**Kick-off: radio-controlled flat transfer cart, 10 t**

Our service crews overhaul presses, mills and turbines in customers' halls, and they lose hours waiting for a crane to carry parts from bay to bay. We will build our own battery-powered flat cart that runs on the bare floor without rails, steered by a walking operator with a radio control. We need 60 a year.

**Load and duty**
- It carries 10 t. The load's centre may lie 0.5 m off the middle, lengthways.
- Some castings stand on one foot of 300 x 300 mm, set down on the cart's centreline.
- It does at least 15 m/min loaded, and starts on a 2% slope.
- Drive power is 4.4 kW in all, for two hours at full power on one charge.

**Size and floor**
- At most 4.1 m long and 2.25 m wide over everything, with the deck no higher than 700 mm. Own mass is below 4 t.
- At least 60 mm clear of the floor.
- It turns round within a 7.5 m circle.
- Floors are indoor concrete, up to 5 mm out of plane under the wheels, with dust and dripping oil.

**What it must fit**
- The 48 V chargers already on our sites.
- Tow bars with 30 mm pins, and lifting bars of 90 mm for craning it empty.

**Safety and service**
- Emergency stop to ISO 13849-1, level d.
- A dead cart must be freed and towed with its load on, with nobody reaching under it.
- Battery and electrics are serviced from above, with the cart on its wheels. A hall crane is at hand.

This is a middle-priced machine: solid, without luxury. Our plate and welding shop builds it. Press dies are ruled out, and any other tooling must be simple enough to pay for itself on 60 carts a year.

The designer's answer:

## What 10 t asks of each wheel
I allow 3.5 t for the cart. Loaded, it weighs 13.5 x 9.81 = 132 kN, or 33 kN a wheel. With the load 0.5 m off the middle, the nearer axle takes 98.1 x 1.84/2.68 + 17.2 = 84.5 kN, so 42 kN a wheel. Wheels, axles and forks are laid out for 50 kN, because an uneven floor shifts load between them.

Rolling at 2%, a 2% slope and 0.1 m/s² ask 6.6 kN in all. On two driven wheels of 400 mm diameter that is 660 N m each.

## Turning a loaded cart round
The driven wheels stand in front, 1,730 mm apart, and the rear wheels 2,680 mm behind. At peak the drives can yaw the cart with 2 x 1,550/0.2 x 0.865 = 13.4 kN m. I estimate that a loaded tread scrubs at 690 N m.

| Choice | At the brief's load | Result |
|---|---|---|
| Fixed rear wheels, skidding | 2 x 0.5 x 33 kN x 2.68 m = 88 kN m | far beyond the drives |
| Free castors, 200 mm trail | 2 x 690/0.2 x 2.68 = 18.5 kN m | still beyond them |
| Power-steered rear wheels | steering overcomes the scrub itself | chosen |
| Pivoting rear axle | load 0.5 m back tips once about 420 mm off centre | rejected |
| Rear wheels fixed in height | four-point support; frame and treads must yield | chosen |

At 74 degrees both rear axles point at the middle of the drive axle, and the cart spins about that spot.

## Battery height sets the deck
Lead cells suit the price, and the mass limit leaves room for their 24 x 17.5 = 420 kg. Lithium would save weight that nobody needs saved. The cells stand from 124 to 494 mm above the floor. Their cover ends at 532, the hatch ribs begin at 540, and the deck comes out at 600.

The battery lies between two box beams, 150 x 300 mm in 10 mm plate. With the whole load on one beam at mid-wheelbase, 98.1 x 2.68/4 = 66 kN m on 664 cm³ gives 99 MPa.

Three hatches open the middle. Seven 50 x 50 ribs stiffen each one between cross beams. The middle hatch bears on its cross beams' caps, 760 mm apart, so a 300 mm foot makes 15.0 kN m. Standing between ribs it loads two directly: 7.5 kN m on 36.6 cm³ is 205 MPa, even if their neighbours share nothing. That calls for S355. Ribs of 30 x 50 would see 310 MPa, too near their yield of 345.

The caps are there for the cross beams' rounded corners. Without them the 10 mm hatch plate alone would bridge 21 mm from rib to flat top, and a foot close by would ask about 570 MPa of it. So the two middle cross beams lie 10 mm lower, under flats of 100 x 10, and weld fills the hollows at their corners. That leaves a bridge of 5 mm: 78.7 kN x 5 mm on 2.9 cm³ is 135 MPa. A foot right on a cross beam makes 18.4 kN m on 80 cm³, or 230 MPa.

Six 50 mm holes in each cross beam let cell gas reach the four lifting tubes, which are open at both ends.

## Driven wheels that come off through the arch
Each wheel is overhung outside its two bearings, so it draws straight out through a 420 mm arch. The price is bending in the axle. At the foot of the journal's R5 fillet, 50 kN x 102 mm on 50.3 cm³ gives 101 MPa, reversed every turn. A loaded wheel dragged sideways at a friction of 0.5 sees another 25 kN x 200 mm, about 100 MPa more. Hence 42CrMo4 and a ground fillet. A shoulder ring bridges that fillet, which is larger than the bearing's corner.

A 2.2 kW motor gives 14 x 97 x 0.92 = 1,249 N m through its reducer, against 660 needed. The reducer hangs on the axle's 50 mm end and carries no vehicle weight. A torque arm holds it, with 1,550/0.23 = 6.7 kN at the eye. The spring brake holds 15 x 97 = 1,455 N m. A wheel pushed against it also works against the gear's losses, and 1,455/0.92 = 1,582 N m is over the reducer's 1,550 limit, so the brake needs a weaker spring setting.

## Steering under load
The wheel's middle stands 110 mm outside the steering axis, so it rolls round the axis as it steers. It reaches x = 997 mm and stays inside the 1,000 mm half-width.

The bought slewing drive sees 50 x 0.11 = 5.5 kN m of tilting against 14 rated, and 50 kN axially against 220. What is left of the tilting rating allows at most 8.5/0.456 = 18.6 kN of side force at the floor. The servo gives 2.4 x 32 x 0.94 x 47 x 0.4 = 1,357 N m against 690 of scrub, or nearer 1,000 on a wheel that carries 42 kN. The worm locks itself, so steering needs no brake.

One 86 mm leg carries the stub axle. Its bending stress is 50 x 118 mm/160 cm³ = 37 MPa, and 25 kN of side force adds 25 x 375/160 = 59.

## Freeing a dead cart
A ratchet lever in the rear niche lifts both brakes by cable. A socket spanner reaches each worm's hexagon through the rear corner skirt. About 690/(47 x 0.4) = 37 N m and ten turns straighten a wheel from 74 degrees. An engraved plate under each hole gives the turns from straight for each curve: for a radius of 10 m, 2.1 on the inner wheel and 1.8 on the outer; for 5 m, 4.2 and 3.3. It also shows which way to turn, since the same curve asks opposite ways on the two sides. Two 25 mm eyes with 32 mm holes take the tow bar.

## What the shop makes

| Pieces | Material | Process at 60 a year |
|---|---|---|
| Beams, outriggers, wheel plates | S355 plate | laser-cut, welded; bores for the bearing housings cut after welding |
| Cross beams and their caps, hatch ribs | S355 section, bar | sawn |
| Deck, service lids and their ledges, skirts, seam posts, gussets | S235 | laser-cut; skirts folded along one straight rim |
| Fork crowns and legs | S355 | flame-cut, milled |
| Drive axles, spindles | 42CrMo4 | turned, seats ground |
| Wheel cores | cast steel | sand-cast with 1.5° draft, milled |
| Treads | polyurethane, 95 Shore A | moulded on the core |
| Bearing housings | ductile iron | sand-cast, both seats turned in one chucking |
| Control box and lid | DC01, 2 mm | laser-cut, folded |

Sand patterns and tread moulds are the simple tooling here. Motors, reducers, slewing drives, servos, bearings, cells, safety relay and controllers are bought.

## Cables and stops
Motor leads run in saddles along the inner webs. The servos stand still on the frame, so no electric lead crosses a moving joint. A 300 A fuse sits on the battery tray, and a two-pole plug parts the pack before any work.

Both stop buttons and the radio's stop lie in both channels of a safety relay. It drops the contactor, applies the brakes and takes the torque off all four motors.

## Order of assembly
1. Weld beams, cross beams, end plates, deck and skirts; paint, the hatches with their field for single feet.
2. Bolt on the housings, pass the axles in through the arches, then fit drive wheels, reducers and motors.
3. Bolt steering units and forks on from below; pass the rear wheels in through their arches.
4. Fit the niche units and end panels; glue on the plates with the spanner's turns.
5. Lower in the control box and battery, plug in, close the hatches and service lids.

For service the hatches lift out by crane, at about 170 kg each. Eight lids of 3 kg in the deck strips come off by hand, over the side lights and side sensors. A lid spans 200 mm between its ledges, where the deck beside it spans 344; 5 kN on its middle makes 0.25 kN m on the 2.4 cm³ beside its eye-bolt hole, or 103 MPa.

## Against the brief

| Target | Verdict |
|---|---|
| 10 t; single foot on the centreline | met inside the painted field: 205 MPa in the ribs against 335, the yield of S355 at 50 mm, and 230 in a cross beam against 355 |
| Load 0.5 m off the middle | met on a plane floor: 42 kN a wheel, laid out for 50. By the 6 mm estimate, 5 mm out of plane adds 5/6 of an empty wheel's 8.6 kN, or 7 kN, and leaves hardly any margin, so the wheel loads must be measured, axles and forks reworked if they pass 50 kN, and the treads' rating had from their moulder |
| 4.1 x 2.25 m, deck 700 mm | met: 3,682 x 2,006 over buttons, eyes and sensors; deck 600, or 674 with taller cells |
| 60 mm floor clearance | met: 75, under the drive bearing housings |
| Below 4 t | 3.5 t estimated; larger cells add 0.08 and a frame 74 mm higher about 0.16, so about 3.7; to be weighed |
| 15 m/min | met: 1,500/97 rpm gives 19.4 |
| Start on 2% | met in torque: 660 of 1,249 N m; with the load 0.5 m back the driven wheels carry 48 kN and need a friction of 6.6/48 = 0.14, to be measured on an oily floor |
| 7.5 m circle | met in size: 6.6 m; loaded spin to be tested |
| 4.4 kW | met: two motors of 2.2 kW |
| 48 V chargers on site | to be tested: the cart charges at 48 V and up to 50 A, but the plugs must be matched |
| Two hours at full power | missed: 250 Ah/110 A is 2.3 h nominal, but lead cells give about 80% of that at this current, 1.8 h; 300 Ah cells are needed, for 2.2 h, to be checked against their discharge table. The 760 mm between the cross beams leave no room for a longer tray, so the cells must be 370 x 300/250 = 444 mm tall and the deck 74 mm higher |
| Floor 5 mm out of plane | to be tested; about 6 mm estimated |
| Tow pin, lifting bars | met for pin and bars: holes of 32 and 102 mm; a lifting bar that runs right across needs the hatches off. The tow bar's fork has only 25 mm from the pin's middle to the skirt: measure the bars, and lengthen the eyes if they foul |
| Freeing and towing under load | met on a straight line, and in a bend to which both rear wheels are first set by the engraved plates, so that they roll; missed in any other bend, where a dragged rear wheel asks 16.9 kN m of a slewing drive rated for 14; under tow the cart follows the line to which its rear wheels are set |
| Service from above | met for battery, control box, side lights and side sensors; missed for steering servos and the drive motors' lower screws, which are reached through the arches or from below, and for the electrics behind the end panels, which are reached from the ends. Lidded openings in deck and steering plates must reach the servos, and the plates be checked with them; each servo needs 70 mm to be drawn off its gearbox, and has 52. A way to the screws must be worked out. May the end panels stay as they are? |
| Dust and drips | to be tested: the control box is drip-proof, not sealed |
| Stop, level d | to be tested: the relay is rated level e, but the whole chain must be assessed |
| Middle price, tooling payback | not costed; parts, hours, patterns and moulds must be priced for 60 carts a year |

Weak spots, all still open:
- The deck strips outside the main beams, with their lids, and the deck's ends beyond the hatches, cannot take 10 t on one foot. Nor can the end hatches close to the outer cross beams, which have no caps: there the plate alone still bridges 21 mm, at about 570 MPa. A field of 1,300 x 320 mm is painted on the hatches about the cart's middle, with a warning that a single foot may stand nowhere else. Its length also keeps the load within 0.5 m of the middle. A casting misplaced all the same breaks in and topples. Caps on the outer cross beams and ribs under the strips and deck ends would prevent the breaking in; the buyer must be asked whether paint and warning are enough without them.
- Nothing senses obstacles ahead. The photoelectric switches look only sideways and rearward, so the operator must watch the path. A safety laser scanner in front must stop the cart through the safety relay, and a held override must let it back away from what it saw. The loaded cart's stopping path on an oily floor must be measured first, since it sets how far the scanner has to look, and the override must be assessed together with the stop.
- Without a levelling axle, a worse floor unloads a wheel. The wheel loads must be measured with 5 mm under one wheel, empty and loaded; if another comes free, the rear wheels need a levelling axle with stops against tipping.
- A fully loaded rear wheel that is dragged sideways can ask 25 kN, more than its slewing drive's tilting rating allows, so the rear wheels must be set straight before towing. A bend drags them too, at 25 x 0.456 + 5.5 = 16.9 kN m, and a larger drive finds only 15 mm to the main beam. The engraved plates under the holes in the rear corner skirts tell how to set both wheels to the curve first; whoever skips that can overload the slewing drives. Either the main beams must make room for drives rated above 16.9 kN m, or the buyer must say whether towing along preset curves will do.

The model below doesn't have everything yet. Scanner with override, weaker brake setting, taller cells and higher deck, lidded openings over the steering servos, room to draw them off, a way to the motors' lower screws, the painted field with its warning and the engraving of the plates must be in it before release.

design.py (build123d, millimetres) builds the pieces and their assembly, and ends with product, the parts list, where each made piece names the folder of its shop programs. Its other words: bodies: what moves as one, the first standing still; joins: how the copies of a body hold; joints: a tree, each at 0 in the pose drawn; stops: copies that meet at the end of a range; couples: gears, screws, belts and cables; rolls: how it runs on the floor; cables: drawn only; order: each copy with the way it comes from, and how far; show: about six seconds of the product at work; along: threaded on before the wire is fixed; carries: the load of its use; yearly: how many are made in a year; spec: the ratings, loads, sizes and flows of such a product; drives: what moves each axis; tools: tool points with their payload; unit: two parts of one bought reducer or screw. Part 1 of 4:

FILE: design.py
"""10 t trackless flat transfer cart: two driven wheels in front, two power-steered wheels behind.

x runs across the cart, y along it with the front at -y, z up. The cart's left side is +x.
"""
import math

from build123d import *


# ---- Body ----
LENGTH, WIDTH, DECK_Z, SKIRT_Z = 3600, 2000, 600, 80
SKIRT_T, EDGE_R, RIM, POST = 5, 12, 40, 20
DECK_T = 10
EDGE_BREAK = 0.3  # at 45 degrees, on the cut edges that stay free after welding; the programs cut it before painting
AXLE_Y = 1340
ARCH_R, ARCH_Z = 210, 215
LIFT_Y, LIFT_Z, LIFT_D, LIFT_WALL = 630, 520, 114.3, 6
CHEVRON_YS, CHEVRON_Z = (-400, 0, 400), 255
CHEVRON_H, CHEVRON_W, CHEVRON_SWEEP, CHEVRON_R = 210, 44, 55, 6
SIDE_SENSOR = (-1080, 390)
LAMP_X, LAMP_Z, LAMP_L, LAMP_H, LAMP_SCREW_X = 517, 353, 360, 80, 215
GRILLE_Z, GRILLE_D, GRILLE_HOLE, GRILLE_PITCH = 208, 165, 6, 10
NICHE_Z, NICHE_H, NICHE_T = 255, 265, 3
SCREEN_NICHE_W, SCREEN_NICHE_DEPTH = 345, 26
SCREEN, SCREEN_GLASS, SCREEN_CUTOUT = (286, 212), (230, 174), (259, 201)
STOP_X, START_X, BUTTON_Z = 200, 250, 380
HATCH_W, HATCH_PITCH, HATCH_GAP = 1010, 860, 4
SEAM_X, SEAM_GAP, END_SCREW_X, END_SCREW_ZS = 750, 2, 732, (105, 465)
SIDE_SCREW_ZS = (130, 350)
SIDES = (1, -1)
FRAME_TOP = DECK_Z - DECK_T
INSIDE_X = WIDTH / 2 - SKIRT_T

# ---- Rear panel and what stands behind the skirts
REAR_NICHE_W, REAR_NICHE_DEPTH = 520, 65
REAR_SENSOR = (660, 220)
ISOLATOR_AT, SOCKET_AT, KEY_AT, RELEASE_AT = (165, -50), (-50, -50), (-75, 75), (0, 70)
STAY_TOP, STAY_FRONT = 370, 12
TOW_X, TOW_Z, TOW_T, TOW_R, TOW_EYE_D, TOW_REACH, TOW_PLAY = 455, 505, 25, 35, 32, 25, 1.5
RELEASE_L, RELEASE_PIVOT_H, RELEASE_BAR, RELEASE_SWING, RELEASE_CABLE_D = 200, 38, (8, 24), 90, 7
REAR_STOP_X, ANTENNA_X, REAR_BUTTON_Z = -165, 165, 425
HOLSTER_AT, HOLSTER, REMOTE = (-185, -75), (68, 53, 60), (64, 44, 150)
PANEL_UNIT_D, PANEL_UNIT_SCREW_X = 64, 43
BUTTON_HOLE, SENSOR_HOLE = 22.5, 30.5
SCREEN_SCREWS = [(x, y) for x in (-137, 137) for y in (-80, 80)]
SOUNDER_D, SOUNDER_H, SOUNDER_SCREW_X, BRACKET, GROMMET_D = 150, 52, 40, (200, 60, 60), 16
LENS_PLAY, LENS_FLANGE, LENS_FLANGE_T = 0.8, 8, 3
LAMP_PLAY, LAMP_FLANGE_T, SOUNDER_TAP_DEPTH, JUNCTION_TAP_DEPTH = 1, 16, 15, 18
CHEVRON_POSTS, CHEVRON_POST_H = [(-10, 0), (72, 80), (72, -80)], 18
CHEVRON_BOARD, CHEVRON_BOARD_X = (124, 230), 28
CHEVRON_PLUGS = [(-22, 18), (78, 60)]
BOARD_T, BOARD_R = 1.6, 3

# ---- Frame
PLATE_T, FRAME_Z = 10, 90
BEAM_IN, BEAM_OUT, BEAM_Z, BEAM_END = 450, 600, 290, 1645
CROSS, CROSS_WALL, VENT_D, BEAM_CAP_T = 100, 8, 50, 10
CROSS_YS = [k * HATCH_PITCH for k in (-1.5, -0.5, 0.5, 1.5)]
WHEEL_BOX_HALF = BEAM_END - AXLE_Y
WHEEL_WALL_Y = AXLE_Y - WHEEL_BOX_HALF - PLATE_T / 2
OUTRIGGER_Y = 200
DIAPHRAGM_YS = (-AXLE_Y, -WHEEL_WALL_Y, *CROSS_YS[1:3], WHEEL_WALL_Y, AXLE_Y)
RAIL_W = 50
SIDE_WINDOW, SENSOR_LANE, CHEVRON_LANE = (860, 345, 140, 290), (850, 460), (820, 470)
END_WINDOWS = [(0, 295, 760, 290), *((s * 530, 200, 220, 120) for s in SIDES)]
HATCH_SCREW_X, HATCH_SCREW_Y, EYE_BOLT_X = 480, 330, 425
RIB_W, RIB_H, RIB_PITCH, RIBS = 50, 50, 125, 7
SERVICE_LID, SERVICE_LID_X, SERVICE_SCREW_X, LEDGE_W = (256, 156), 770, 112, 60
SERVICE_AT = [(s * SERVICE_LID_X, y) for s in SIDES for y in (-1130, *[c + CHEVRON_BOARD_X for c in CHEVRON_YS])]  # over side sensors and side lights
RIB_XS, VENT_XS = ([(k - (n - 1) / 2) * RIB_PITCH for k in range(n)] for n in (RIBS, RIBS - 1))
END_Y, SIDE_TAP_DEPTH = BEAM_END + PLATE_T / 2, 10
END_ROOM = LENGTH / 2 - SKIRT_T - BEAM_END - PLATE_T
SEAM_POST_XS, SEAM_POST_TOP, LAMP_NOTCH_H = (712, 800), 585, 114
GUSSET_XS, GUSSET_H, GUSSET_TOE, SILL_CORNER = (-550, -250, 250, 550), 100, 30, 40
WHEEL_PLATE_T, WHEEL_PLATE_TOP, INNER_PLATE_W = 25, 480, 340
CRADLE_W, CRADLE_Z, CRADLE_TOP, CRADLE_R, CRADLE_SCREW_X = 80, 110, 370, 20, 325
SADDLE_T, SADDLE_W, SADDLE_H, SADDLE_REACH, SADDLE_FOOT, SADDLE_Z, SADDLE_YS = 3, 30, 92, 30, 28, 432, (-950, -270, 0, 270)
REAR_SADDLE_X, WEB_HOLE_D, WEB_GROMMET_BORE, RELEASE_SADDLE_YS = 135, 40, 30, (-270, 430, 1100)
SENSOR_SADDLE_Y, SENSOR_RISE_Y = -1240, -1610  # a saddle under the deck carries each side sensor's lead over the drive wheel
BEAM_X, BEAM_GAP = (BEAM_IN + BEAM_OUT) / 2, BEAM_OUT - BEAM_IN - 2 * PLATE_T

# ---- Wheels ----
DRIVE_X, DRIVE_R, DRIVE_HALF = 865, 200, 80
REAR_X, REAR_R, REAR_HALF = 860, 175, 70
TREAD_T, TREAD_EDGE_R = 20, 10
DRIVE_HUB_FACE, REAR_HUB_FACE, HUB_R, RIM_T = 26, 56, 85, 16
CAP_D, CAP_T, CAP_PCD, CAP_SCREWS, CAP_CENTRE_PCD = 170, 16, 136, 8, 50
WEB_T, WEB_ROOT_T, DRAFT = 28, 44, 1.5
CLAMP_D, CLAMP_SINK = 6.6, (18, 25)  # four holes under the cap hold the core on the mill
DRIVE_HUB_BACK, CAP_TAP_DEPTH = -75, 24
RIM_GROOVE_W, RIM_GROOVE_DEPTH, RIM_GROOVE_Z = 12, 2, 35  # two grooves key the tread against side forces

# ---- Drive axle
WHEEL_SEAT_D, COLLAR_D, JOURNAL_D, AXLE_THREAD_D, REDUCER_SEAT_D = 90, 100, 80, 75, 50
PRESS, SHOULDER_R, WHEEL_SHOULDER_R = 0.06, 2, 1
JOURNAL_R, SHOULDER_RING_L = 5, 6  # the ring bridges the journal's fillet, which is larger than the bearing's corner
WHEEL_KEY, WHEEL_KEY_SUNK = (25, 14, 90), 9  # DIN 6885 A
REDUCER_KEY, REDUCER_KEY_SUNK = (14, 9, 140), 5.5  # DIN 6885 A
ROLLER_D, ROLLER_B, ROLLER_FLOAT = 140, 33, 4  # spherical roller bearing 22216
DRIVE_SEAL = (COLLAR_D, 120, 12)  # DIN 3760
SEAL_LEAD_D, SEAL_LEAD_L, SEAL_STOP_D = 94, 8, 108
OUTER_FACE_X, INNER_FACE_X = 745, BEAM_IN - WHEEL_PLATE_T
HOUSING_D, HOUSING_T, HOUSING_PCD, SPIGOT_D, SPIGOT_L, HOUSING_FLOOR = 250, 20, 210, 170, 37, -20
COVER_D, COVER_T, COVER_PCD, COVER_SCREWS, NIPPLE_ANGLE = 176, 13, 158, 6, 110
HOUSING_ANGLES = (50, 90, 130)  # from the top, on both sides: the upper holes pass 12 below the main beam, clear of its weld
END_SLEEVE_L, AXLE_NUT, AXLE_WASHER = 20, (98, 13), (65, 8)
TAB_WASHER_T, TAB_SLOT = 1.5, (9, 28)  # DIN 5406
AXLE_TAB_WASHER, SPINDLE_TAB_WASHER = (104, 3.5), (86, 2.5)  # outside, and the inner tab's reach
COVER_SPIGOT_Z = HOUSING_FLOOR + ROLLER_FLOAT + ROLLER_B
HOUSING_SEAL_Z, COVER_SEAL_Z = HOUSING_FLOOR - 1 - DRIVE_SEAL[2], COVER_SPIGOT_Z - HOUSING_T + 1 + DRIVE_SEAL[2]
COLLAR_X = OUTER_FACE_X + COVER_SPIGOT_Z
INNER_ROLLER_X = INNER_FACE_X - COVER_SPIGOT_Z + ROLLER_FLOAT / 2
AXLE_NUT_X = INNER_ROLLER_X - END_SLEEVE_L
SPACER_L = COLLAR_X - INNER_ROLLER_X - 2 * ROLLER_B

# ---- Reducer and motor
RATIO, MOTOR_NM, MOTOR_RPM, EFFICIENCY, REDUCER_PEAK_NM = 97, 14, 1500, 0.92, 1550
REDUCER_X, REDUCER_HALF, REDUCER_FACE, REDUCER_PCD = 255, 105, 102, 142
INPUT_Y, INPUT_Z = 240, 30
FLANGE_D, FLANGE_T, FLANGE_SPIGOT_D, FLANGE_PCD, MOTOR_SHAFT_D = 250, 14, 180, 215, 28  # IEC B5, frame 100
MOTOR_D, MOTOR_L, FIN_H, COWL_L = 175, 250, 12, 125
PHASE_GLANDS, PHASE_GLAND_Y, PHASE_GLAND_Z = (-32, 0, 32), 125, -175
BRAKE_PLUG = (114, 0, -40)
ENCODER_PLUG = (0, 0, -MOTOR_L - COWL_L - 45)
BRAKE_NM, LEVER_ANGLE, LEVER_Z, LEVER_REACH, LEVER_SWING = 15, 180, -30, 190, 7
LEVER_EYE, CABLE_STOP_Z, WIRE_D = 180, -100, 2.5
ARM_T, ARM_EYE, ARM_BUSH, ARM_BORE = 15, (0, 230), (50, 20, 50), 106
ARM_SCREWS, ARM_TAP_DEPTH, ARM_DOWEL = 8, 22, (12, 30)
ARM_DOWEL_FIT, ARM_SLOT_L = ARM_DOWEL[0] + 0.03, 14  # the arm slides over both m6 dowels, in a hole and a radial slot
ARM_X = REDUCER_X + REDUCER_FACE + ARM_T / 2
LUG_D, LUG_L = 70, INNER_FACE_X - ARM_X - ARM_BUSH[2] / 2

# ---- Steered wheels
STEER_X, STEER_RANGE = 750, 90  # each wheel rolls round its steering axis, and stays behind the skirt at every angle
SPIN_ANGLE = round(math.degrees(math.atan2(2 * AXLE_Y, STEER_X)))  # both rear axles point at the middle of the drive axle
SLEW_RATIO, SLEW_EFFICIENCY, GEARBOX_RATIO, GEARBOX_EFFICIENCY, SERVO_NM, SERVO_PEAK_NM, SERVO_RPM = 47, 0.4, 32, 0.94, 2.4, 4.8, 3000
SLEW_H, SLEW_R, SLEW_PAD_D, SLEW_PILOT_D, SLEW_HUB_Z, SLEW_PCD, SLEW_SCREWS = 105, 135, 180, 90, 18, 135, 12
SLEW_RING_BORE, SLEW_RING_R, SLEW_RING_H, SLEW_RING_PCD, SLEW_TAP_DEPTH = 170, 118, 85, 205, 24
WORM_X, WORM_Z, WORM_HALF, WORM_CASE_R = 142, 52, 125, 45
SLEW_CAP_T, WORM_HEX, WORM_HEX_L, SPANNER_HOLE_D = 10, 19, 20, 32
GEARBOX_Z, GEARBOX_FACE, SERVO_W, SERVO_L, SERVO_PLUG_L = 105, 60, 80, 170, 10
STEER_PLATE_W, STEER_PLATE_T, SPOT_FACE_D, SPOT_FACE_DEPTH = 345, 35, 184, 2
CROWN_Z, CROWN_R, CROWN_T, CROWN_SPIGOT_H = 375, 125, 35, 4
FORK_T, FORK_HALF, LEG_U = 86, 65, 75
SPINDLE_SEAT_D, SPINDLE_D, SPINDLE_THREAD_D, SPINDLE_HEAD, SPINDLE_PRESS = 70, 65, 60, (90, 7), 0.08
TAPER_D, TAPER_T, TAPER_SHOULDER_D = 100, 27, 88  # tapered roller bearing 33013
TAPER_SEAT_D = TAPER_D - PRESS  # P7
HUB_SEAL, SPINDLE_NUT = (80, TAPER_D, 10), (80, 11)
MOUTH_T, RING_L, NUT_T, HUB_END_T = 5, 17, 111, LEG_U + REAR_HUB_FACE
SPINDLE_L = NUT_T + 14
SLEW_Z = CROWN_Z + CROWN_T - CROWN_SPIGOT_H
SERVO_Y, SERVO_Z = AXLE_Y - WORM_HALF - GEARBOX_Z, SLEW_Z + WORM_Z
SPANNER_HOLE = (STEER_X + WORM_X, SERVO_Z)
TURN_PLATE, TURN_PLATE_T, TURN_PLATE_AT = (150, 100), 1, (865, 375)

# ---- Battery
CELL, CELL_COLUMNS, CELL_ROWS, TERMINAL_H = (198, 101, 370), 4, 6, 20
TERMINAL_X = (CELL[0] - CELL[1]) / 2
LINK_W, LINK_T = 28, 3
TRAY_T, TRAY_R, TRAY_W, TRAY_L, TRAY_CRADLE_Y = 4, 5, 812, 740, 340
TRAY_Z = CRADLE_Z + PLATE_T
TRAY_END_Y, TAB_W, TAB_L, BAR_W, BAR_T = CELL_ROWS * CELL[1] / 2 + 1, 60, 45, 30, 10
BAR_SCREW_Y = TRAY_END_Y + 30
CELL_TOP = TRAY_Z + TRAY_T + CELL[2]
TRAY_RIB_L, TRAY_RIB_H, PACKER = 2 * TRAY_CRADLE_Y - CRADLE_W - 10, 30, (600, 340, 5)
BATTERY_COVER, BATTERY_COVER_T, COVER_SPACER_H, THUMB_SCREW_L = (790, 700), 3, 25, 16
HAND_NOTCH_X, HAND_NOTCH = 80, (180, 40)
CONNECTOR_PLATE_AT, CONNECTOR_PLATE = (130, 405), (340, 100)  # seen from the rear
PACK_FUSE_AT, PACK_FUSE, LEAD_SINK = (255, 395), (50, 150, 50), 15
CONNECTOR_AT, CONNECTOR, CONNECTOR_OVERLAP, CONNECTOR_POLES, PLUG_HANDLE_H = (10, 405), (80, 55, 26), 15, 25, 60

# ---- Control box
BOX_Y, BOX, BOX_T, BOX_LIP, BOX_CRADLE_Y = 820, (720, 480, 200), 2, 24, 190
LID_SCREWS = [(x, s * (BOX[1] / 2 + 15)) for x in (-300, 0, 300) for s in SIDES]
BOX_SCREWS = [(x * CRADLE_SCREW_X, y * BOX_CRADLE_Y) for x in SIDES for y in SIDES]
PANEL, PANEL_T = (700, 460), 10
PANEL_Z, ENTRY_Z = TRAY_Z + BOX_T + PANEL_T, 275
POWER_D, PHASE_D, SERVO_LEAD_D, TRUNK_D, SIGNAL_D = 12, 9, 7, 10, 6
CONTROLLER_X, CONTROLLER_V, CONTROLLER_STUD_Z = 225, -110, 72
CONTROLLER_SCREWS = [(x, y) for x in (-72, 72) for y in (-92, 92)]
PHASE_STUDS, SUPPLY_STUDS, CONTROLLER_PLUGS = [(x, -60) for x in (-35, 0, 35)], [(-30, 20), (30, -15)], [(-25, 65), (25, 65)]
FUSE_AT, MINUS_AT, CONTACTOR_AT = (-60, -130), (60, -130), (0, 5)
STUD_BLOCK, STUD_Z, CONTACTOR, CONTACTOR_STUD_X = (40, 130, 22), 45, (70, 60, 80), 20
MODULES = {  # middle, and length, width and height of the case
    "Converter": ((-225, 95), (215, 115, 50)),
    "PLC": ((170, 85), (110, 90, 60)),
    "Radio receiver": ((295, 85), (70, 90, 40)),
    "Charge manager": ((-200, 195), (100, 50, 40)),
    "Terminal strip": ((200, 190), (160, 40, 30)),
    "Charge fuse": ((-100, -28), (50, 24, 25)),
    "Control fuse": ((-100, 12), (50, 24, 25)),
    "Steering fuse": ((0, 60), (120, 30, 30)),
    "Safety relay": ((215, 15), (100, 40, 75)),
}
EAR, FOOT_T, MODULE_STRIP_H = 7, 4, 8
RELAY_BOARD_AT, RELAY_BOARD, STANDOFF_H = (0, 140), (180, 110), 12
RELAY_HOLES = [(x, y) for x in (-84, 0, 84) for y in (-49, 49)]
RELAY_PLUGS = {"supply": (-64, -47), "contactor": (-20, -47), "right brake": (20, -47), "left brake": (64, -47),
               "safe": (-66, 47), "plc": (-30, 47), "lamps": (20, 47), "field": (42, 47), "sounder": (64, 47)}
BRAKE_ENTRY_X, ENCODER_ENTRY_X = 125, 155
FRONT_ENTRIES = [(0, TRUNK_D), *((s * x, d) for s in SIDES for x, d in (
    (MINUS_AT[0], POWER_D), (BRAKE_ENTRY_X, SIGNAL_D), (ENCODER_ENTRY_X, SIGNAL_D), *((CONTROLLER_X + u, PHASE_D) for u, _ in PHASE_STUDS)))]
REAR_ENTRIES = {"isolator in": (-165, POWER_D), "isolator out": (-135, POWER_D), "trunk": (-105, TRUNK_D),
                "charge plus": (105, PHASE_D), "charge minus": (135, PHASE_D), "antenna": (165, SIGNAL_D)}
SERVO_ENTRIES = [(245, SERVO_LEAD_D), (220, SERVO_LEAD_D), (195, SIGNAL_D)]  # plus, minus and signals, on each side
FRONT_ENTRY_HALF, REAR_ENTRY_HALF, ENTRY_SLOT, ENTRY_T = 295, 270, 24, 14
JUNCTION, JUNCTION_Z, JUNCTION_PORTS, JUNCTION_PITCH, JUNCTION_SCREW_X = (380, 60, 50), 535, 12, 30, 150
PORT_Z, PORT_Y = JUNCTION_Z - JUNCTION[2] / 2 - 10, BEAM_END + PLATE_T + 45

CLINCH_HOLE = 6.4  # for clinch nuts M5
CLEARANCE = {4: 4.5, 5: 5.5, 6: 6.6, 8: 9, 10: 11, 12: 13.5, 16: 17.5, 20: 22}  # ISO 273
SINK = {5: 11.2, 10: 22.4}  # ISO 10642
CAP_HEADS = {3: (5.5, 2.5), 4: (7, 3), 5: (8.5, 4), 6: (10, 5), 8: (13, 6), 10: (16, 8), 12: (18, 10), 16: (24, 14), 20: (30, 17)}  # ISO 4762
ON_FLOOR = (Align.CENTER, Align.CENTER, Align.MIN)
HANGING = (Align.CENTER, Align.CENTER, Align.MAX)


# ======== Sketches that several pieces use ========
def outline(points):
    """A polygon; a third number rounds that corner."""
    if sum(a[0] * b[1] - b[0] * a[1] for a, b in zip(points, [*points[1:], points[0]])) < 0:
        points = points[::-1]
    with BuildSketch() as shape:
        Polygon(*[p[:2] for p in points], align=None)
        for x, y, radius in (p for p in points if len(p) == 3):
            fillet(shape.vertices().sort_by_distance((x, y, 0))[0], radius)
    return shape.sketch


def chamfered(points):
    """A closed profile in which a third number is the chamfer of that corner."""
    result = []
    for before, point, after in zip([points[-1], *points[:-1]], points, [*points[1:], points[0]]):
        corner = Vector(*point[:2])
        spots = [corner + (Vector(*other[:2]) - corner).normalized() * point[2] for other in (before, after)] if len(point) == 3 else [corner]
        result += [(round(p.X, 4), round(p.Y, 4)) for p in spots]
    return result


def half_section(profile):
    """The (radius, z) profile of a round piece, ready to revolve about Z."""
    return Plane.XZ * outline(chamfered(profile))


def ring_profile(bore, outside, length, edge=0.5):
    return [(bore / 2, 0, edge), (outside / 2, 0, edge), (outside / 2, length, edge), (bore / 2, length, edge)]


def shifted(path, distance):
    """An open line moved to its left."""
    points = [Vector(*p) for p in path]
    lefts = [(b - a).normalized().rotate(Axis.Z, 90) for a, b in zip(points, points[1:])]
    moved = [p + (a + b) * distance / (1 + a.dot(b)) for p, a, b in zip(points, [lefts[0], *lefts], [*lefts, lefts[-1]])]
    return [(p.X, p.Y) for p in moved]


def bent(path, thickness, radius):
    """The section of a sheet that lies to the left of path and is bent with this inner radius."""
    near, far = list(path), shifted(path, thickness)
    for k, (a, b, c) in enumerate(zip(path, path[1:], path[2:]), 1):
        turns_left = (b[0] - a[0]) * (c[1] - b[1]) > (b[1] - a[1]) * (c[0] - b[0])
        near[k] = (*near[k], radius + thickness * turns_left)
        far[k] = (*far[k], radius + thickness * (not turns_left))
    return outline(near + far[::-1])


def both_ways(half):
    """A line from left to right, given by its right half."""
    return [(-p[0], *p[1:]) for p in half[::-1]] + list(half)


def circle_of(diameter, count, start=0):
    angles = [math.radians(start + 360 * k / count) for k in range(count)]
    return [(diameter / 2 * math.cos(a), diameter / 2 * math.sin(a)) for a in angles]


def pan(length, width, height, thickness, lip=0):
    """A sheet folded up on four sides, with closed corners; lip: a flange outward at the top."""
    bend = 2 * thickness
    with BuildPart() as folded:
        for across, along, turn in ((length, width, 0), (width, length, 90)):
            wall = [(across / 2, 0), (across / 2, height - thickness), (across / 2 + lip, height - thickness)] if lip else [(across / 2, 0), (across / 2, height)]
            side = Plane.XZ.rotated((0, 0, turn))
            extrude(side * bent(both_ways(wall), thickness, thickness), amount=along / 2 - bend, both=True)
            for s in SIDES:
                xs, top = (s * across / 2, s * (across / 2 - thickness)), height - bend * bool(lip)
                extrude(side * outline([(xs[0], bend), (xs[1], bend), (xs[1], top), (xs[0], top)]), amount=along / 2 - thickness - 0.3, both=True)
    return folded.part


# ======== Skirts and deck ========
def skirt_strip(start, end):
    """A length of skirt lying on its outer face, y up from the floor, with its folded rim."""
    with BuildPart() as strip:
        section = bent([(SKIRT_Z, 0), (DECK_Z, 0), (DECK_Z, RIM)], SKIRT_T, EDGE_R - SKIRT_T)
        extrude(Plane.YZ.offset(start) * section, amount=end - start, dir=(1, 0, 0))
    return strip.part


def mitre(corner, side):
    """What a rim loses where it meets the next one, at the body's corner x = side * corner."""
    with BuildPart() as wedge:
        extrude(Plane.XZ * outline([(side * (corner - POST), POST), (side * (corner - RIM), RIM), (side * (corner - POST), RIM)]), amount=-DECK_Z)
    return wedge.part


def chevron(grow=0.0):
    """The side light's outline, pointing to +x."""
    slope = CHEVRON_SWEEP / (CHEVRON_H / 2)
    half, top, end = CHEVRON_W / 2 + grow * math.hypot(1, slope), CHEVRON_H / 2 + grow, -grow * slope
    outer, inner = CHEVRON_R + grow, 2 * CHEVRON_R - grow
    return outline([(end - half, top, outer), (CHEVRON_SWEEP - half, 0, inner), (end - half, -top, outer),
                    (end + half, -top, outer), (CHEVRON_SWEEP + half, 0, outer), (end + half, top, outer)])


def make_right_skirt():
    with BuildPart() as skirt:
        add(skirt_strip(POST - LENGTH / 2, LENGTH / 2 - POST))
        add([mitre(LENGTH / 2, s) for s in SIDES], mode=Mode.SUBTRACT)
        with BuildSketch():
            with Locations(*[(s * AXLE_Y, ARCH_Z) for s in SIDES]):
                Circle(ARCH_R)
                Rectangle(2 * ARCH_R, ARCH_Z, align=(Align.CENTER, Align.MAX))
            with Locations(*[(s * LIFT_Y, LIFT_Z) for s in SIDES]):
                Circle(LIFT_D / 2 - LIFT_WALL)
            with Locations(SIDE_SENSOR):
                Circle(SENSOR_HOLE / 2)
            with Locations(*[(y, CHEVRON_Z) for y in CHEVRON_YS]):
                add(chevron())
            with Locations(*[(s * END_Y, z) for s in SIDES for z in SIDE_SCREW_ZS]):
                Circle(CLEARANCE[5] / 2)
        extrude(amount=SKIRT_T, mode=Mode.SUBTRACT)
    return skirt.part


def make_left_skirt():
    with BuildPart() as skirt:
        add(mirror(make_right_skirt(), Plane.YZ, mode=Mode.PRIVATE))
    return skirt.part


def make_corner_skirt():
    with BuildPart() as skirt:
        add(skirt_strip(SEAM_X + SEAM_GAP / 2, WIDTH / 2 - POST))
        add(mitre(WIDTH / 2, 1), mode=Mode.SUBTRACT)
    return skirt.part


def make_mirrored_corner_skirt():
    with BuildPart() as skirt:
        add(mirror(make_corner_skirt(), Plane.YZ, mode=Mode.PRIVATE))
    return skirt.part


def make_rear_corner_skirt():
    """A socket spanner passes its hole and turns the steering's worm by hand"""
    with BuildPart() as skirt:
        add(make_corner_skirt())
        with Locations(SPANNER_HOLE):
            Hole(SPANNER_HOLE_D / 2)
    return skirt.part


def make_mirrored_rear_corner_skirt():
    with BuildPart() as skirt:
        add(mirror(make_rear_corner_skirt(), Plane.YZ, mode=Mode.PRIVATE))
    return skirt.part


END_SCREWS = [(s * END_SCREW_X, z) for s in SIDES for z in END_SCREW_ZS]


def end_skirt(niche_width):
    """Screwed on between the corner skirts: it comes off with its lamps and buttons, on slack 24 V leads, and bares their plugs."""
    with BuildPart() as skirt:
        add(skirt_strip(SEAM_GAP / 2 - SEAM_X, SEAM_X - SEAM_GAP / 2))
        with BuildSketch():
            with Locations(*END_SCREWS):
                Circle(CLEARANCE[8] / 2)
            with Locations(*[(s * LAMP_X, LAMP_Z) for s in SIDES]):
                SlotOverall(LAMP_L, LAMP_H)
                with GridLocations(2 * LAMP_SCREW_X, 0, 2, 1):
                    Circle(CLEARANCE[6] / 2)
            with Locations((0, NICHE_Z)):
                RectangleRounded(niche_width, NICHE_H, 3)
        extrude(amount=SKIRT_T, mode=Mode.SUBTRACT)
    return skirt.part


def grille_holes():
    reach = int(GRILLE_D / GRILLE_PITCH)
    grid = [(GRILLE_PITCH * (i + j % 2 / 2), GRILLE_PITCH * j * math.sqrt(3) / 2) for j in range(-reach, reach + 1) for i in range(-reach, reach + 1)]
    return [(LAMP_X + x, GRILLE_Z + y) for x, y in grid if math.hypot(x, y) < (GRILLE_D - GRILLE_HOLE) / 2 + 1]


def make_front_skirt():
    """Seen from inside: its +x is the cart's -x."""
    with BuildPart() as skirt:
        add(end_skirt(SCREEN_NICHE_W))
        with Locations((-STOP_X, BUTTON_Z), (-START_X, BUTTON_Z)):
            Hole(BUTTON_HOLE / 2)
        with Locations(*grille_holes()):
            Hole(GRILLE_HOLE / 2)
    return skirt.part


def make_rear_skirt():
    """Seen from inside. Unscrewed, it hangs on the tow eyes; the niche stays on the frame"""
    with BuildPart() as skirt:
        add(end_skirt(REAR_NICHE_W))
        with BuildSketch():
            with Locations(*[(s * REAR_SENSOR[0], REAR_SENSOR[1]) for s in SIDES]):
                Circle(SENSOR_HOLE / 2)
            with Locations((REAR_STOP_X, REAR_BUTTON_Z), (ANTENNA_X, REAR_BUTTON_Z)):
                Circle(BUTTON_HOLE / 2)
            with Locations(*[(s * TOW_X, TOW_Z) for s in SIDES]):
                RectangleRounded(TOW_T + 2 * TOW_PLAY, 2 * (TOW_R + TOW_PLAY), TOW_PLAY)
        extrude(amount=SKIRT_T, mode=Mode.SUBTRACT)
    return skirt.part


def make_corner_post():
    with BuildPart() as post:
        Box(POST, POST, DECK_Z - SKIRT_Z, align=Align.MIN)
        fillet(post.edges().sort_by_distance((0, 0, DECK_Z - SKIRT_Z))[:3], EDGE_R)
    return post.part


def make_screen_niche():
    with BuildPart() as niche:
        add(pan(SCREEN_NICHE_W + 2 * NICHE_T, NICHE_H + 2 * NICHE_T, SCREEN_NICHE_DEPTH - SKIRT_T + NICHE_T, NICHE_T))
        with BuildSketch():
            RectangleRounded(*SCREEN_CUTOUT, 2)  # cut-out of a 10.4 inch panel
            with Locations(*SCREEN_SCREWS):
                Circle(CLEARANCE[4] / 2)
        extrude(amount=NICHE_T, mode=Mode.SUBTRACT)
    return niche.part


PANEL_UNIT_SCREWS = [*((x + s * PANEL_UNIT_SCREW_X, y) for x, y in (ISOLATOR_AT, SOCKET_AT) for s in SIDES),
                     *((RELEASE_AT[0], RELEASE_AT[1] + s * PANEL_UNIT_SCREW_X) for s in SIDES)]


def make_rear_niche():
    """Welded to the frame by two stays, a seam's gap behind the skirt; its units are unscrewed and drawn out from the front"""
    with BuildPart() as niche:
        add(pan(REAR_NICHE_W + 2 * NICHE_T, NICHE_H + 2 * NICHE_T, REAR_NICHE_DEPTH - SKIRT_T - SEAM_GAP + NICHE_T, NICHE_T))
        with BuildSketch():
            with Locations(ISOLATOR_AT, SOCKET_AT, RELEASE_AT):
                Circle(PANEL_UNIT_D / 2 + 0.5)
            with Locations(KEY_AT):
                Circle(BUTTON_HOLE / 2)
            with Locations(*PANEL_UNIT_SCREWS):
                Circle(CLINCH_HOLE / 2)
        extrude(amount=NICHE_T, mode=Mode.SUBTRACT)
    return niche.part


def make_niche_stay():
    """Stands on the sill against the end plate; its cut corner clears their weld"""
    front, top, back = END_ROOM - STAY_FRONT, STAY_TOP - FRAME_Z, END_WINDOWS[0][1] - END_WINDOWS[0][3] / 2 - FRAME_Z
    with BuildPart() as stay:
        extrude(outline(chamfered([(0, 0, 10), (front, 0), (front, top), (END_ROOM / 2, top), (0, back)])), amount=SKIRT_T / 2, both=True)
    return stay.part


def channel(width, height, length):
    """A sheet bent to a U, lying on its web; width is measured inside."""
    with BuildPart() as u:
        half = width / 2 + NICHE_T
        extrude(Plane.XZ * bent(both_ways([(half, 0), (half, height)]), NICHE_T, NICHE_T), amount=length / 2, both=True)
    return u.part


def make_sounder_bracket():
    with BuildPart() as bracket:
        add(channel(*BRACKET))
        with Locations((0, 0, NICHE_T)):
            Hole(GROMMET_D / 2)
            with GridLocations(2 * SOUNDER_SCREW_X, 0, 2, 1):
                Hole(CLEARANCE[5] / 2)
    return bracket.part


def make_holster():
    """Holds the handheld controller, which stands on the niche's sill"""
    with BuildPart() as holster:
        add(channel(*HOLSTER))
    return holster.part


def make_deck():
    with BuildPart() as deck:
        with BuildSketch():
            Rectangle(WIDTH - 2 * RIM, LENGTH - 2 * RIM)
            RectangleRounded(HATCH_W + 2 * HATCH_GAP, 3 * HATCH_PITCH + HATCH_GAP, 6, mode=Mode.SUBTRACT)
            with Locations(*SERVICE_AT):
                RectangleRounded(SERVICE_LID[0] + HATCH_GAP, SERVICE_LID[1] + HATCH_GAP, 6, mode=Mode.SUBTRACT)
        extrude(amount=DECK_T)
    return deck.part


HATCH_SCREWS = [(x * HATCH_SCREW_X, y * HATCH_SCREW_Y) for x in SIDES for y in SIDES]
EYE_BOLT_TAPS = [(s * EYE_BOLT_X, 0) for s in SIDES]
HATCH_YS = (-HATCH_PITCH, 0, HATCH_PITCH)


def make_hatch():
    with BuildPart() as hatch:
        with BuildSketch():
            RectangleRounded(HATCH_W, HATCH_PITCH - HATCH_GAP, 5)
        extrude(amount=DECK_T)
        with Locations(*[(x, y, DECK_T) for x, y in HATCH_SCREWS]):
            CounterSinkHole(CLEARANCE[10] / 2, SINK[10] / 2, counter_sink_angle=90)
        with Locations(*EYE_BOLT_TAPS):  # M10, for the eye bolts that lift it
            Hole(10 / 2)
    return hatch.part


def bar(length, width, height):
    with BuildPart() as stock:
        with BuildSketch(Plane.YZ):
            Rectangle(width, height)
        extrude(amount=length / 2, both=True)
    return stock.part


RIB_L, RAIL_L = HATCH_PITCH - CROSS - 10, LENGTH - 2 * RIM


def make_hatch_rib():
    return bar(RIB_L, RIB_W, RIB_H)


def make_service_lid():
    """Opens the way to a side light or side sensor; one of the hatches' eye bolts lifts it."""
    with BuildPart() as lid:
        with BuildSketch():
            RectangleRounded(*SERVICE_LID, 5)
        extrude(amount=DECK_T)
        with Locations(*[(s * SERVICE_SCREW_X, 0, DECK_T) for s in SIDES]):
            CounterSinkHole(CLEARANCE[10] / 2, SINK[10] / 2, counter_sink_angle=90)
        with Locations((0, 0)):  # M10
            Hole(10 / 2)
    return lid.part


def make_lid_ledge():
    """Welded half under the deck; the other half carries a service lid and takes its screw."""
    with BuildPart() as ledge:
        add(bar(SERVICE_LID[1], LEDGE_W, PLATE_T))
        with Locations((0, (SERVICE_LID[0] + HATCH_GAP) / 2 - SERVICE_SCREW_X)):
            Hole(10 / 2)
    return ledge.part


def make_turn_plate():
    """Engraved with the spanner's turns that set the rear wheels to a curve before towing."""
    with BuildPart() as plate:
        with BuildSketch():
            RectangleRounded(*TURN_PLATE, 5)
        extrude(amount=TURN_PLATE_T)
    return plate.part


def make_chevron_lens():
    with BuildPart() as lens:
        extrude(chevron(-LENS_PLAY), amount=-SKIRT_T)
        extrude(chevron(LENS_FLANGE), amount=LENS_FLANGE_T)
    return lens.part


def make_chevron_board():
    with BuildPart() as board:
        with BuildSketch():
            with Locations((CHEVRON_BOARD_X, 0)):
                RectangleRounded(*CHEVRON_BOARD, BOARD_R)
            with Locations(*CHEVRON_POSTS):
                Circle(4.3 / 2, mode=Mode.SUBTRACT)
        extrude(amount=BOARD_T)
    return board.part


# ======== Frame
def make_edge_rail():
    return bar(RAIL_L, RAIL_W, PLATE_T)


def make_cross_beam_cap():
    """Lets the hatches bear right out to the beam's sides; weld fills the hollows over the section's rounded corners."""
    return bar(2 * BEAM_IN, CROSS, BEAM_CAP_T)


def make_beam_web():
    """The lifting tubes and the steering's cables pass through it."""
    with BuildPart() as web:
        with BuildSketch():
            add(outline(both_ways([(BEAM_END, BEAM_Z), (BEAM_END, FRAME_TOP)])))
            with Locations(*[(s * LIFT_Y, LIFT_Z) for s in SIDES]):
                Circle((LIFT_D + 0.2) / 2, mode=Mode.SUBTRACT)
            with Locations((SERVO_Y, SERVO_Z)):
                Circle(WEB_HOLE_D / 2, mode=Mode.SUBTRACT)
        extrude(amount=PLATE_T)
    return web.part


def beam_plate(length, holes=(), hole_d=0):
    """A plate that stands between a beam's two webs."""
    with BuildPart() as plate:
        with BuildSketch():
            Rectangle(BEAM_GAP, length)
            if holes:
                with Locations(*holes):
                    Circle(hole_d / 2, mode=Mode.SUBTRACT)
        extrude(amount=PLATE_T)
    return plate.part


TOP_FLANGE_TAPS = [(HATCH_SCREW_X - BEAM_X, y + s * HATCH_SCREW_Y) for y in HATCH_YS for s in SIDES]


def make_top_flange():
    return beam_plate(2 * BEAM_END, TOP_FLANGE_TAPS, 10)


def make_bottom_flange():
    return beam_plate(2 * BEAM_END)


def make_diaphragm():
    return beam_plate(FRAME_TOP - BEAM_Z - 2 * PLATE_T, [(0, 80)], 40)


def make_cross_beam():
    """The holes lie between the hatches' ribs: the cells' gas passes them on its way to the lifting tubes."""
    with BuildPart() as beam:
        with BuildSketch(Plane.YZ):
            RectangleRounded(CROSS, CROSS, 2 * CROSS_WALL)
            RectangleRounded(CROSS - 2 * CROSS_WALL, CROSS - 2 * CROSS_WALL, CROSS_WALL, mode=Mode.SUBTRACT)
        extrude(amount=BEAM_IN, both=True)
        with Locations(Plane.XZ):
            with Locations(*[(x, 0) for x in VENT_XS]):
                Hole(VENT_D / 2)
    return beam.part


RAIL_IN = INSIDE_X - RAIL_W - 1
SKIRT_END = [(INSIDE_X, FRAME_Z), (INSIDE_X, FRAME_TOP - PLATE_T), (RAIL_IN, FRAME_TOP - PLATE_T), (RAIL_IN, FRAME_TOP)]


OUTRIGGER = [(BEAM_OUT, FRAME_TOP), (BEAM_OUT, BEAM_Z), (OUTER_FACE_X - 50, FRAME_Z, 20), *SKIRT_END]


def make_outrigger():
    with BuildPart() as plate:
        with BuildSketch():
            add(outline(OUTRIGGER))
            with Locations(SIDE_WINDOW[:2]):
                RectangleRounded(*SIDE_WINDOW[2:], 40, mode=Mode.SUBTRACT)
        extrude(amount=PLATE_T)
    return plate.part


def make_wheel_bay_wall():
    with BuildPart() as plate:
        with BuildSketch():
            add(outline(OUTRIGGER))
            with Locations(CHEVRON_LANE):
                Circle(GROMMET_D / 2, mode=Mode.SUBTRACT)
        extrude(amount=PLATE_T)
    return plate.part


SIDE_TAPS = [Plane((s * INSIDE_X, z, PLATE_T / 2), z_dir=(s, 0, 0)) for s in SIDES for z in SIDE_SCREW_ZS]


def make_end_plate():
    with BuildPart() as plate:
        with BuildSketch():
            add(outline(both_ways(SKIRT_END)))
            for x, z, w, h in END_WINDOWS:
                with Locations((x, z)):
                    RectangleRounded(w, h, 40, mode=Mode.SUBTRACT)
            with Locations(*both_ways([SENSOR_LANE, CHEVRON_LANE])):
                Circle(GROMMET_D / 2, mode=Mode.SUBTRACT)
            with Locations(*both_ways([SPANNER_HOLE])):
                Circle(SPANNER_HOLE_D / 2, mode=Mode.SUBTRACT)
            with Locations(*[(s * JUNCTION_SCREW_X, JUNCTION_Z) for s in SIDES]):
                Circle(CLEARANCE[6] / 2, mode=Mode.SUBTRACT)
        extrude(amount=PLATE_T)
        with Locations(*SIDE_TAPS):
            Hole(5 / 2, SIDE_TAP_DEPTH)
    return plate.part


def make_sill():
    """Runs from under the end plate to the skirt's lower edge, and takes a push there into the frame; its cut corners drain it."""
    depth = PLATE_T + END_ROOM
    with BuildPart() as sill:
        extrude(outline(chamfered(both_ways([(INSIDE_X, 0), (INSIDE_X, depth, SILL_CORNER)]))), amount=FRAME_Z - SKIRT_Z)
    return sill.part


SEAM_POST_TAPS = [(END_SCREW_X, z) for z in END_SCREW_ZS]


def make_seam_post():
    """Backs the seam between a corner skirt and the end skirt; the notch clears the lamp's flange."""
    (inner, outer), back = SEAM_POST_XS, SEAM_X + SEAM_GAP
    low, high = LAMP_Z - LAMP_NOTCH_H / 2, LAMP_Z + LAMP_NOTCH_H / 2
    with BuildPart() as post:
        extrude(outline([(inner, FRAME_Z), (outer, FRAME_Z), (outer, SEAM_POST_TOP), (inner, SEAM_POST_TOP),
                         (inner, high), (back, high, 5), (back, low, 5), (inner, low)]), amount=PLATE_T)
        with Locations(*SEAM_POST_TAPS):
            Hole(8 / 2)
    return post.part


def make_deck_gusset():
    """Carries the deck's end, and backs the end skirt's top."""
    with BuildPart() as gusset:
        extrude(outline(chamfered([(0, 0), (0, -GUSSET_H), (END_ROOM, -GUSSET_TOE), (END_ROOM, 0, 5)])), amount=PLATE_T / 2, both=True)
    return gusset.part


TOW_EYE_Y = END_ROOM + SKIRT_T + TOW_REACH


def make_tow_eye():
    """Welded to end plate and deck, in line with a beam's inner web; it takes a shackle or a tow bar's pin of 30."""
    top, shoulder = FRAME_TOP - TOW_Z, END_ROOM - RIM
    with BuildPart() as eye:
        with BuildSketch():
            add(outline([(0, -TOW_R), (TOW_EYE_Y, -TOW_R), (TOW_EYE_Y, TOW_R), (END_ROOM - 10, TOW_R, 10), (shoulder, top), (0, top)]))
            with Locations((TOW_EYE_Y, 0)):
                Circle(TOW_R)
                Circle(TOW_EYE_D / 2, mode=Mode.SUBTRACT)
        extrude(amount=TOW_T / 2, both=True)
    return eye.part


LIFT_L = INSIDE_X - BEAM_IN


def make_lifting_tube():
    """Runs through both webs of a beam and is open at both ends: it also vents the room under the hatches."""
    with BuildPart() as tube:
        with BuildSketch():
            Circle(LIFT_D / 2)
            Circle(LIFT_D / 2 - LIFT_WALL, mode=Mode.SUBTRACT)
        extrude(amount=LIFT_L)
    return tube.part


HOUSING_HOLES = [hole for angle in HOUSING_ANGLES for hole in circle_of(HOUSING_PCD, 2, angle)]
WHEEL_PLATE_HOLES = [(y, x) for x, y in HOUSING_HOLES]


def wheel_plate(width):
    """Carries a bearing housing; the origin is on the axle, the housing's face at z = 0."""
    low, high = SKIRT_Z - DRIVE_R, WHEEL_PLATE_TOP - DRIVE_R
    with BuildPart() as plate:
        extrude(outline(both_ways([(width / 2, low), (width / 2, high)])), amount=-WHEEL_PLATE_T)
        Hole(SPIGOT_D / 2)
        chamfer(plate.edges().filter_by(GeomType.CIRCLE).sort_by(Axis.Z)[-1], 1)
        with Locations(*WHEEL_PLATE_HOLES):
            Hole(20 / 2)
    return plate.part


def make_outer_wheel_plate():
    return wheel_plate(2 * WHEEL_BOX_HALF)


def make_inner_wheel_plate():
    """Its seam under the beam is left out for 100 over the bore, where the housing's spigot passes."""
    return wheel_plate(INNER_PLATE_W)


def make_torque_lug():
    with BuildPart() as lug:
        with BuildSketch():
            Circle(LUG_D / 2)
        extrude(amount=LUG_L)
        Hole(ARM_BUSH[1] / 2)
    return lug.part


STEER_PLATE_TAPS = circle_of(SLEW_PCD, SLEW_SCREWS)
STEER_PLATE_CLAMPS = circle_of(300, 4, 45)  # hold it on the mill


def make_steering_plate():
    """Roofs a rear wheel bay; the origin is on the steering axis, the underside at z = 0."""
    with BuildPart() as plate:
        with BuildSketch():
            with Locations((BEAM_OUT - STEER_X, 0)):
                Rectangle(STEER_PLATE_W, 2 * WHEEL_BOX_HALF, align=(Align.MIN, Align.CENTER))
        extrude(amount=-STEER_PLATE_T)
        CounterBoreHole(SLEW_PILOT_D / 2, SPOT_FACE_D / 2, SPOT_FACE_DEPTH)
        chamfer(plate.edges().filter_by(GeomType.CIRCLE).group_by(SortBy.RADIUS)[0].sort_by(Axis.Z)[-1], 1)
        with Locations(*STEER_PLATE_TAPS):
            Hole(12 / 2)
        with Locations(*STEER_PLATE_CLAMPS):
            Hole(CLAMP_D / 2)
    return plate.part


CRADLE_TAPS = [(s * CRADLE_SCREW_X, 0) for s in SIDES]


def make_cradle():
    with BuildPart() as cradle:
        section = bent(both_ways([(BEAM_IN, 0), (BEAM_IN, CRADLE_TOP - CRADLE_Z)]), PLATE_T, CRADLE_R)
        extrude(Plane.XZ * section, amount=CRADLE_W / 2, both=True)
        with Locations(*CRADLE_TAPS):
            Hole(10 / 2)
    return cradle.part


def make_cable_saddle():
    half, foot = SADDLE_H / 2, SADDLE_REACH - SADDLE_T
    with BuildPart() as saddle:
        extrude(Plane.XZ * bent(both_ways([(half, 0), (half, foot), (half + SADDLE_FOOT, foot)]), SADDLE_T, SADDLE_T), amount=SADDLE_W / 2, both=True)
    return saddle.part


# ======== Wheels ========
def rim_outside(radius, half):
    """The machined rim under the tread, from the wheel's face to its back."""
    groove = lambda z: [(radius, z + RIM_GROOVE_W / 2), *((radius - RIM_GROOVE_DEPTH, z + s * RIM_GROOVE_W / 2) for s in SIDES), (radius, z - RIM_GROOVE_W / 2)]
    return [(radius, half), *groove(RIM_GROOVE_Z), *groove(-RIM_GROOVE_Z), (radius, -half)]


def core_outside(radius, half, face, back, stock=0, rim=None):
    """A wheel core from the hub's face round to its back; as cast, stock stands on the ends of hub and rim, and rim is its outside."""
    lean, dish, inner, root, side = math.tan(math.radians(DRAFT)), half - 6, radius - RIM_T, face - 3, half + stock
    return [(HUB_R + 3 - stock, face + stock), (HUB_R + 6, root, 3), (inner - 4, dish), (inner + stock * 2 / 3, side), *(rim or rim_outside(radius, half)),
            (inner - 4 + stock * lean, -side), (inner - 4 - (half + dish - WEB_T) * lean, dish - WEB_T, 8),
            (HUB_R + (root - WEB_ROOT_T - back) * lean, root - WEB_ROOT_T, 10), (HUB_R - stock * lean, back - stock)]


def taper_seats(start):
    """The bore of a hub on two tapered bearings, whose spindle leaves its plate at z = start."""
    seat, shoulder = TAPER_SEAT_D / 2, TAPER_SHOULDER_D / 2
    first, second = start + RING_L + TAPER_T, start + NUT_T - TAPER_T
    return [(seat, start + HUB_END_T, 1), (seat, second), (shoulder, second), (shoulder, first), (seat, first), (seat, start + MOUTH_T, 1)]


DRIVE_CORE, REAR_CORE = (DRIVE_R - TREAD_T, DRIVE_HALF, DRIVE_HUB_FACE, DRIVE_HUB_BACK), (REAR_R - TREAD_T, REAR_HALF, REAR_HUB_FACE, MOUTH_T - LEG_U)
CAP_HOLES, CAP_CENTRE_HOLES = circle_of(CAP_PCD, CAP_SCREWS, 180 / CAP_SCREWS), circle_of(CAP_CENTRE_PCD, 3, 60)
CLAMP_HOLES = circle_of(CAP_PCD, 4, 45)
WHEEL_KEYWAY_TO = WHEEL_SEAT_D / 2 + WHEEL_KEY[1] - WHEEL_KEY_SUNK + 0.4


def wheel_core(size, bore):
    """bore: from the hub's face to its back, with a chamfer at each end."""
    (r, face, edge), back = bore[0], bore[-1][1]
    inside = [(r + edge, back), (r, back + edge), *bore[-2:0:-1], (r, face - edge), (r + edge, face)]
    with BuildPart() as core:
        revolve(Plane.XZ * outline(core_outside(*size) + inside), Axis.Z)
        with Locations(*[(x, y, face) for x, y in CAP_HOLES]):
            Hole(10 / 2, CAP_TAP_DEPTH)
        with Locations(Plane.XY.offset(face - CLAMP_SINK[1]), Plane.YX.offset(-back - CLAMP_SINK[1])):
            with Locations(*CLAMP_HOLES):
                CounterSinkHole(CLAMP_D / 2, CLAMP_SINK[0] / 2, face - back, counter_sink_angle=118)
    return core.part


def make_drive_core():
    with BuildPart() as core:
        add(wheel_core(DRIVE_CORE, [(WHEEL_SEAT_D / 2, DRIVE_HUB_FACE, 1), (WHEEL_SEAT_D / 2, DRIVE_HUB_BACK, 1)]))
        with BuildSketch():
            Rectangle(WHEEL_KEYWAY_TO, WHEEL_KEY[0], align=(Align.MIN, Align.CENTER))
        extrude(amount=DRIVE_HALF, both=True, mode=Mode.SUBTRACT)
    return core.part


def make_rear_core():
    return wheel_core(REAR_CORE, taper_seats(-LEG_U))


def tread(size):
    radius, half = size[:2]
    with BuildPart() as band:
        section = [*rim_outside(radius, half), (radius + TREAD_T, -half, TREAD_EDGE_R), (radius + TREAD_T, half, TREAD_EDGE_R)]
        revolve(Plane.XZ * outline(section), Axis.Z)
    return band.part


def make_drive_tread():
    return tread(DRIVE_CORE)


def make_rear_tread():
    return tread(REAR_CORE)


def cap_profile(diameter, thickness, pilot):
    return [(0, -1.5), (pilot / 2 - 0.05, -1.5, 0.5), (pilot / 2 - 0.05, 0), (diameter / 2, 0, 0.5), (diameter / 2, thickness, thickness / 8), (0, thickness)]


DRIVE_CAP_PROFILE, REAR_CAP_PROFILE = cap_profile(CAP_D, CAP_T, WHEEL_SEAT_D), cap_profile(CAP_D, CAP_T, TAPER_SEAT_D)

def wheel_cap(profile, holes):
    with BuildPart() as cap:
        revolve(half_section(profile), Axis.Z)
        with Locations(*[(x, y, CAP_T) for x, y in holes]):
            CounterSinkHole(CLEARANCE[10] / 2, SINK[10] / 2, counter_sink_angle=90)
    return cap.part


def make_drive_cap():
    return wheel_cap(DRIVE_CAP_PROFILE, CAP_HOLES + CAP_CENTRE_HOLES)


def make_rear_cap():
    return wheel_cap(REAR_CAP_PROFILE, CAP_HOLES)


# ======== Drive axle
AXLE_TIP, AXLE_TAIL = DRIVE_X + DRIVE_HUB_FACE - 2 - COLLAR_X, REDUCER_X - REDUCER_HALF + 1 - COLLAR_X
COLLAR_L, REDUCER_SHOULDER = DRIVE_X + DRIVE_HUB_BACK - COLLAR_X, REDUCER_X + REDUCER_HALF - COLLAR_X
AXLE_THREAD = (AXLE_NUT_X - COLLAR_X - 16, AXLE_NUT_X - COLLAR_X + 2)
JOURNAL_END = AXLE_THREAD[1] + 4
JOURNAL_M6, WAIST_D, WAIST = JOURNAL_D + 0.02, JOURNAL_D - 0.4, (-SPACER_L - ROLLER_B + 15, -ROLLER_B - 15)
WHEEL_KEY_Z, REDUCER_KEY_Z = (COLLAR_L + AXLE_TIP) / 2, REDUCER_X - COLLAR_X
AXLE_TAP_DEPTH, AXLE_END_TAP_DEPTH = 26, 36
WHEEL_SEAT_R6, REDUCER_CORNER = WHEEL_SEAT_D + PRESS, (REDUCER_SEAT_D / 2 - 0.01, REDUCER_SHOULDER)
JOURNAL_CORNER, WHEEL_CORNER = (JOURNAL_M6 / 2, SHOULDER_RING_L), (WHEEL_SEAT_R6 / 2, COLLAR_L)
AXLE_FILLETS = {REDUCER_CORNER: SHOULDER_R, JOURNAL_CORNER: JOURNAL_R, WHEEL_CORNER: WHEEL_SHOULDER_R}
AXLE_PROFILE = [
    (0, AXLE_TAIL), (REDUCER_CORNER[0], AXLE_TAIL, 1), REDUCER_CORNER, (32, REDUCER_SHOULDER, 1), (32, AXLE_THREAD[0]),
    (AXLE_THREAD_D / 2, AXLE_THREAD[0], 1.5), (AXLE_THREAD_D / 2, AXLE_THREAD[1]), (AXLE_THREAD_D / 2 - 1.5, AXLE_THREAD[1]), (AXLE_THREAD_D / 2 - 1.5, JOURNAL_END),
    (JOURNAL_M6 / 2, JOURNAL_END, 1), (JOURNAL_M6 / 2, WAIST[0]), (WAIST_D / 2, WAIST[0]), (WAIST_D / 2, WAIST[1]), (JOURNAL_M6 / 2, WAIST[1]),
    JOURNAL_CORNER, (COLLAR_D / 2, SHOULDER_RING_L, 0.5), (COLLAR_D / 2, COLLAR_L, 1),
    WHEEL_CORNER, (WHEEL_SEAT_R6 / 2, AXLE_TIP, 1), (0, AXLE_TIP)]
KEYWAYS = [  # width, length, radius of the floor, depth, middle
    (*WHEEL_KEY[::2], WHEEL_SEAT_D / 2 - WHEEL_KEY_SUNK, WHEEL_KEY_SUNK, WHEEL_KEY_Z),
    (*REDUCER_KEY[::2], REDUCER_SEAT_D / 2 - REDUCER_KEY_SUNK, REDUCER_KEY_SUNK, REDUCER_KEY_Z),
    (*TAB_SLOT, AXLE_THREAD_D / 2 - AXLE_TAB_WASHER[1] - 0.5, AXLE_TAB_WASHER[1] + 0.5, JOURNAL_END - 1 - TAB_SLOT[1] / 2)]


def keyway(width, length, floor, depth, middle):
    """The room that a keyway takes out of a shaft along Z, on its +x side."""
    with BuildPart() as room:
        with BuildSketch(Plane.YZ.offset(floor)):
            with Locations((0, middle)):
                SlotOverall(length, width, rotation=90)
        extrude(amount=2 * depth)
    return room.part


def make_drive_axle():
    with BuildPart() as axle:
        revolve(half_section(AXLE_PROFILE), Axis.Z)
        for (_, z), radius in AXLE_FILLETS.items():
            fillet(axle.edges().filter_by(GeomType.CIRCLE).filter_by_position(Axis.Z, z - 0.1, z + 0.1).sort_by(SortBy.RADIUS)[0], radius)
        add([keyway(*size) for size in KEYWAYS], mode=Mode.SUBTRACT)
        with Locations(*[(x, y, AXLE_TIP) for x, y in CAP_CENTRE_HOLES]):
            Hole(10 / 2, AXLE_TAP_DEPTH)
        with Locations(Plane.YX.offset(-AXLE_TAIL)):
            Hole(16 / 2, AXLE_END_TAP_DEPTH)
    return axle.part


# Each seal is pressed against a shoulder with its lip outward, so that spent grease passes under it
HOUSING_PROFILE = [(SEAL_STOP_D / 2, -SPIGOT_L, 1), (SPIGOT_D / 2 - 0.05, -SPIGOT_L, 1), (SPIGOT_D / 2 - 0.05, 0), (HOUSING_D / 2, 0),
                   (HOUSING_D / 2, HOUSING_T, 1), (ROLLER_D / 2, HOUSING_T, 1), (ROLLER_D / 2, HOUSING_FLOOR), (DRIVE_SEAL[1] / 2, HOUSING_FLOOR, 1),
                   (DRIVE_SEAL[1] / 2, HOUSING_SEAL_Z), (SEAL_STOP_D / 2, HOUSING_SEAL_Z)]
COVER_HOLES, COVER_TAP_DEPTH = circle_of(COVER_PCD, COVER_SCREWS, 30), 18
NIPPLE_Z, NIPPLE_SLANT, NIPPLE_TAP_DEPTH = 11, 10, 10  # slanted, so that the grease way ends in the groove round the bearing's outer ring
NIPPLE_WAY = Vector(1, 0, 0).rotate(Axis.Y, -NIPPLE_SLANT).rotate(Axis.Z, NIPPLE_ANGLE)
NIPPLE_AT = Vector(HOUSING_D / 2, 0, NIPPLE_Z).rotate(Axis.Z, NIPPLE_ANGLE)
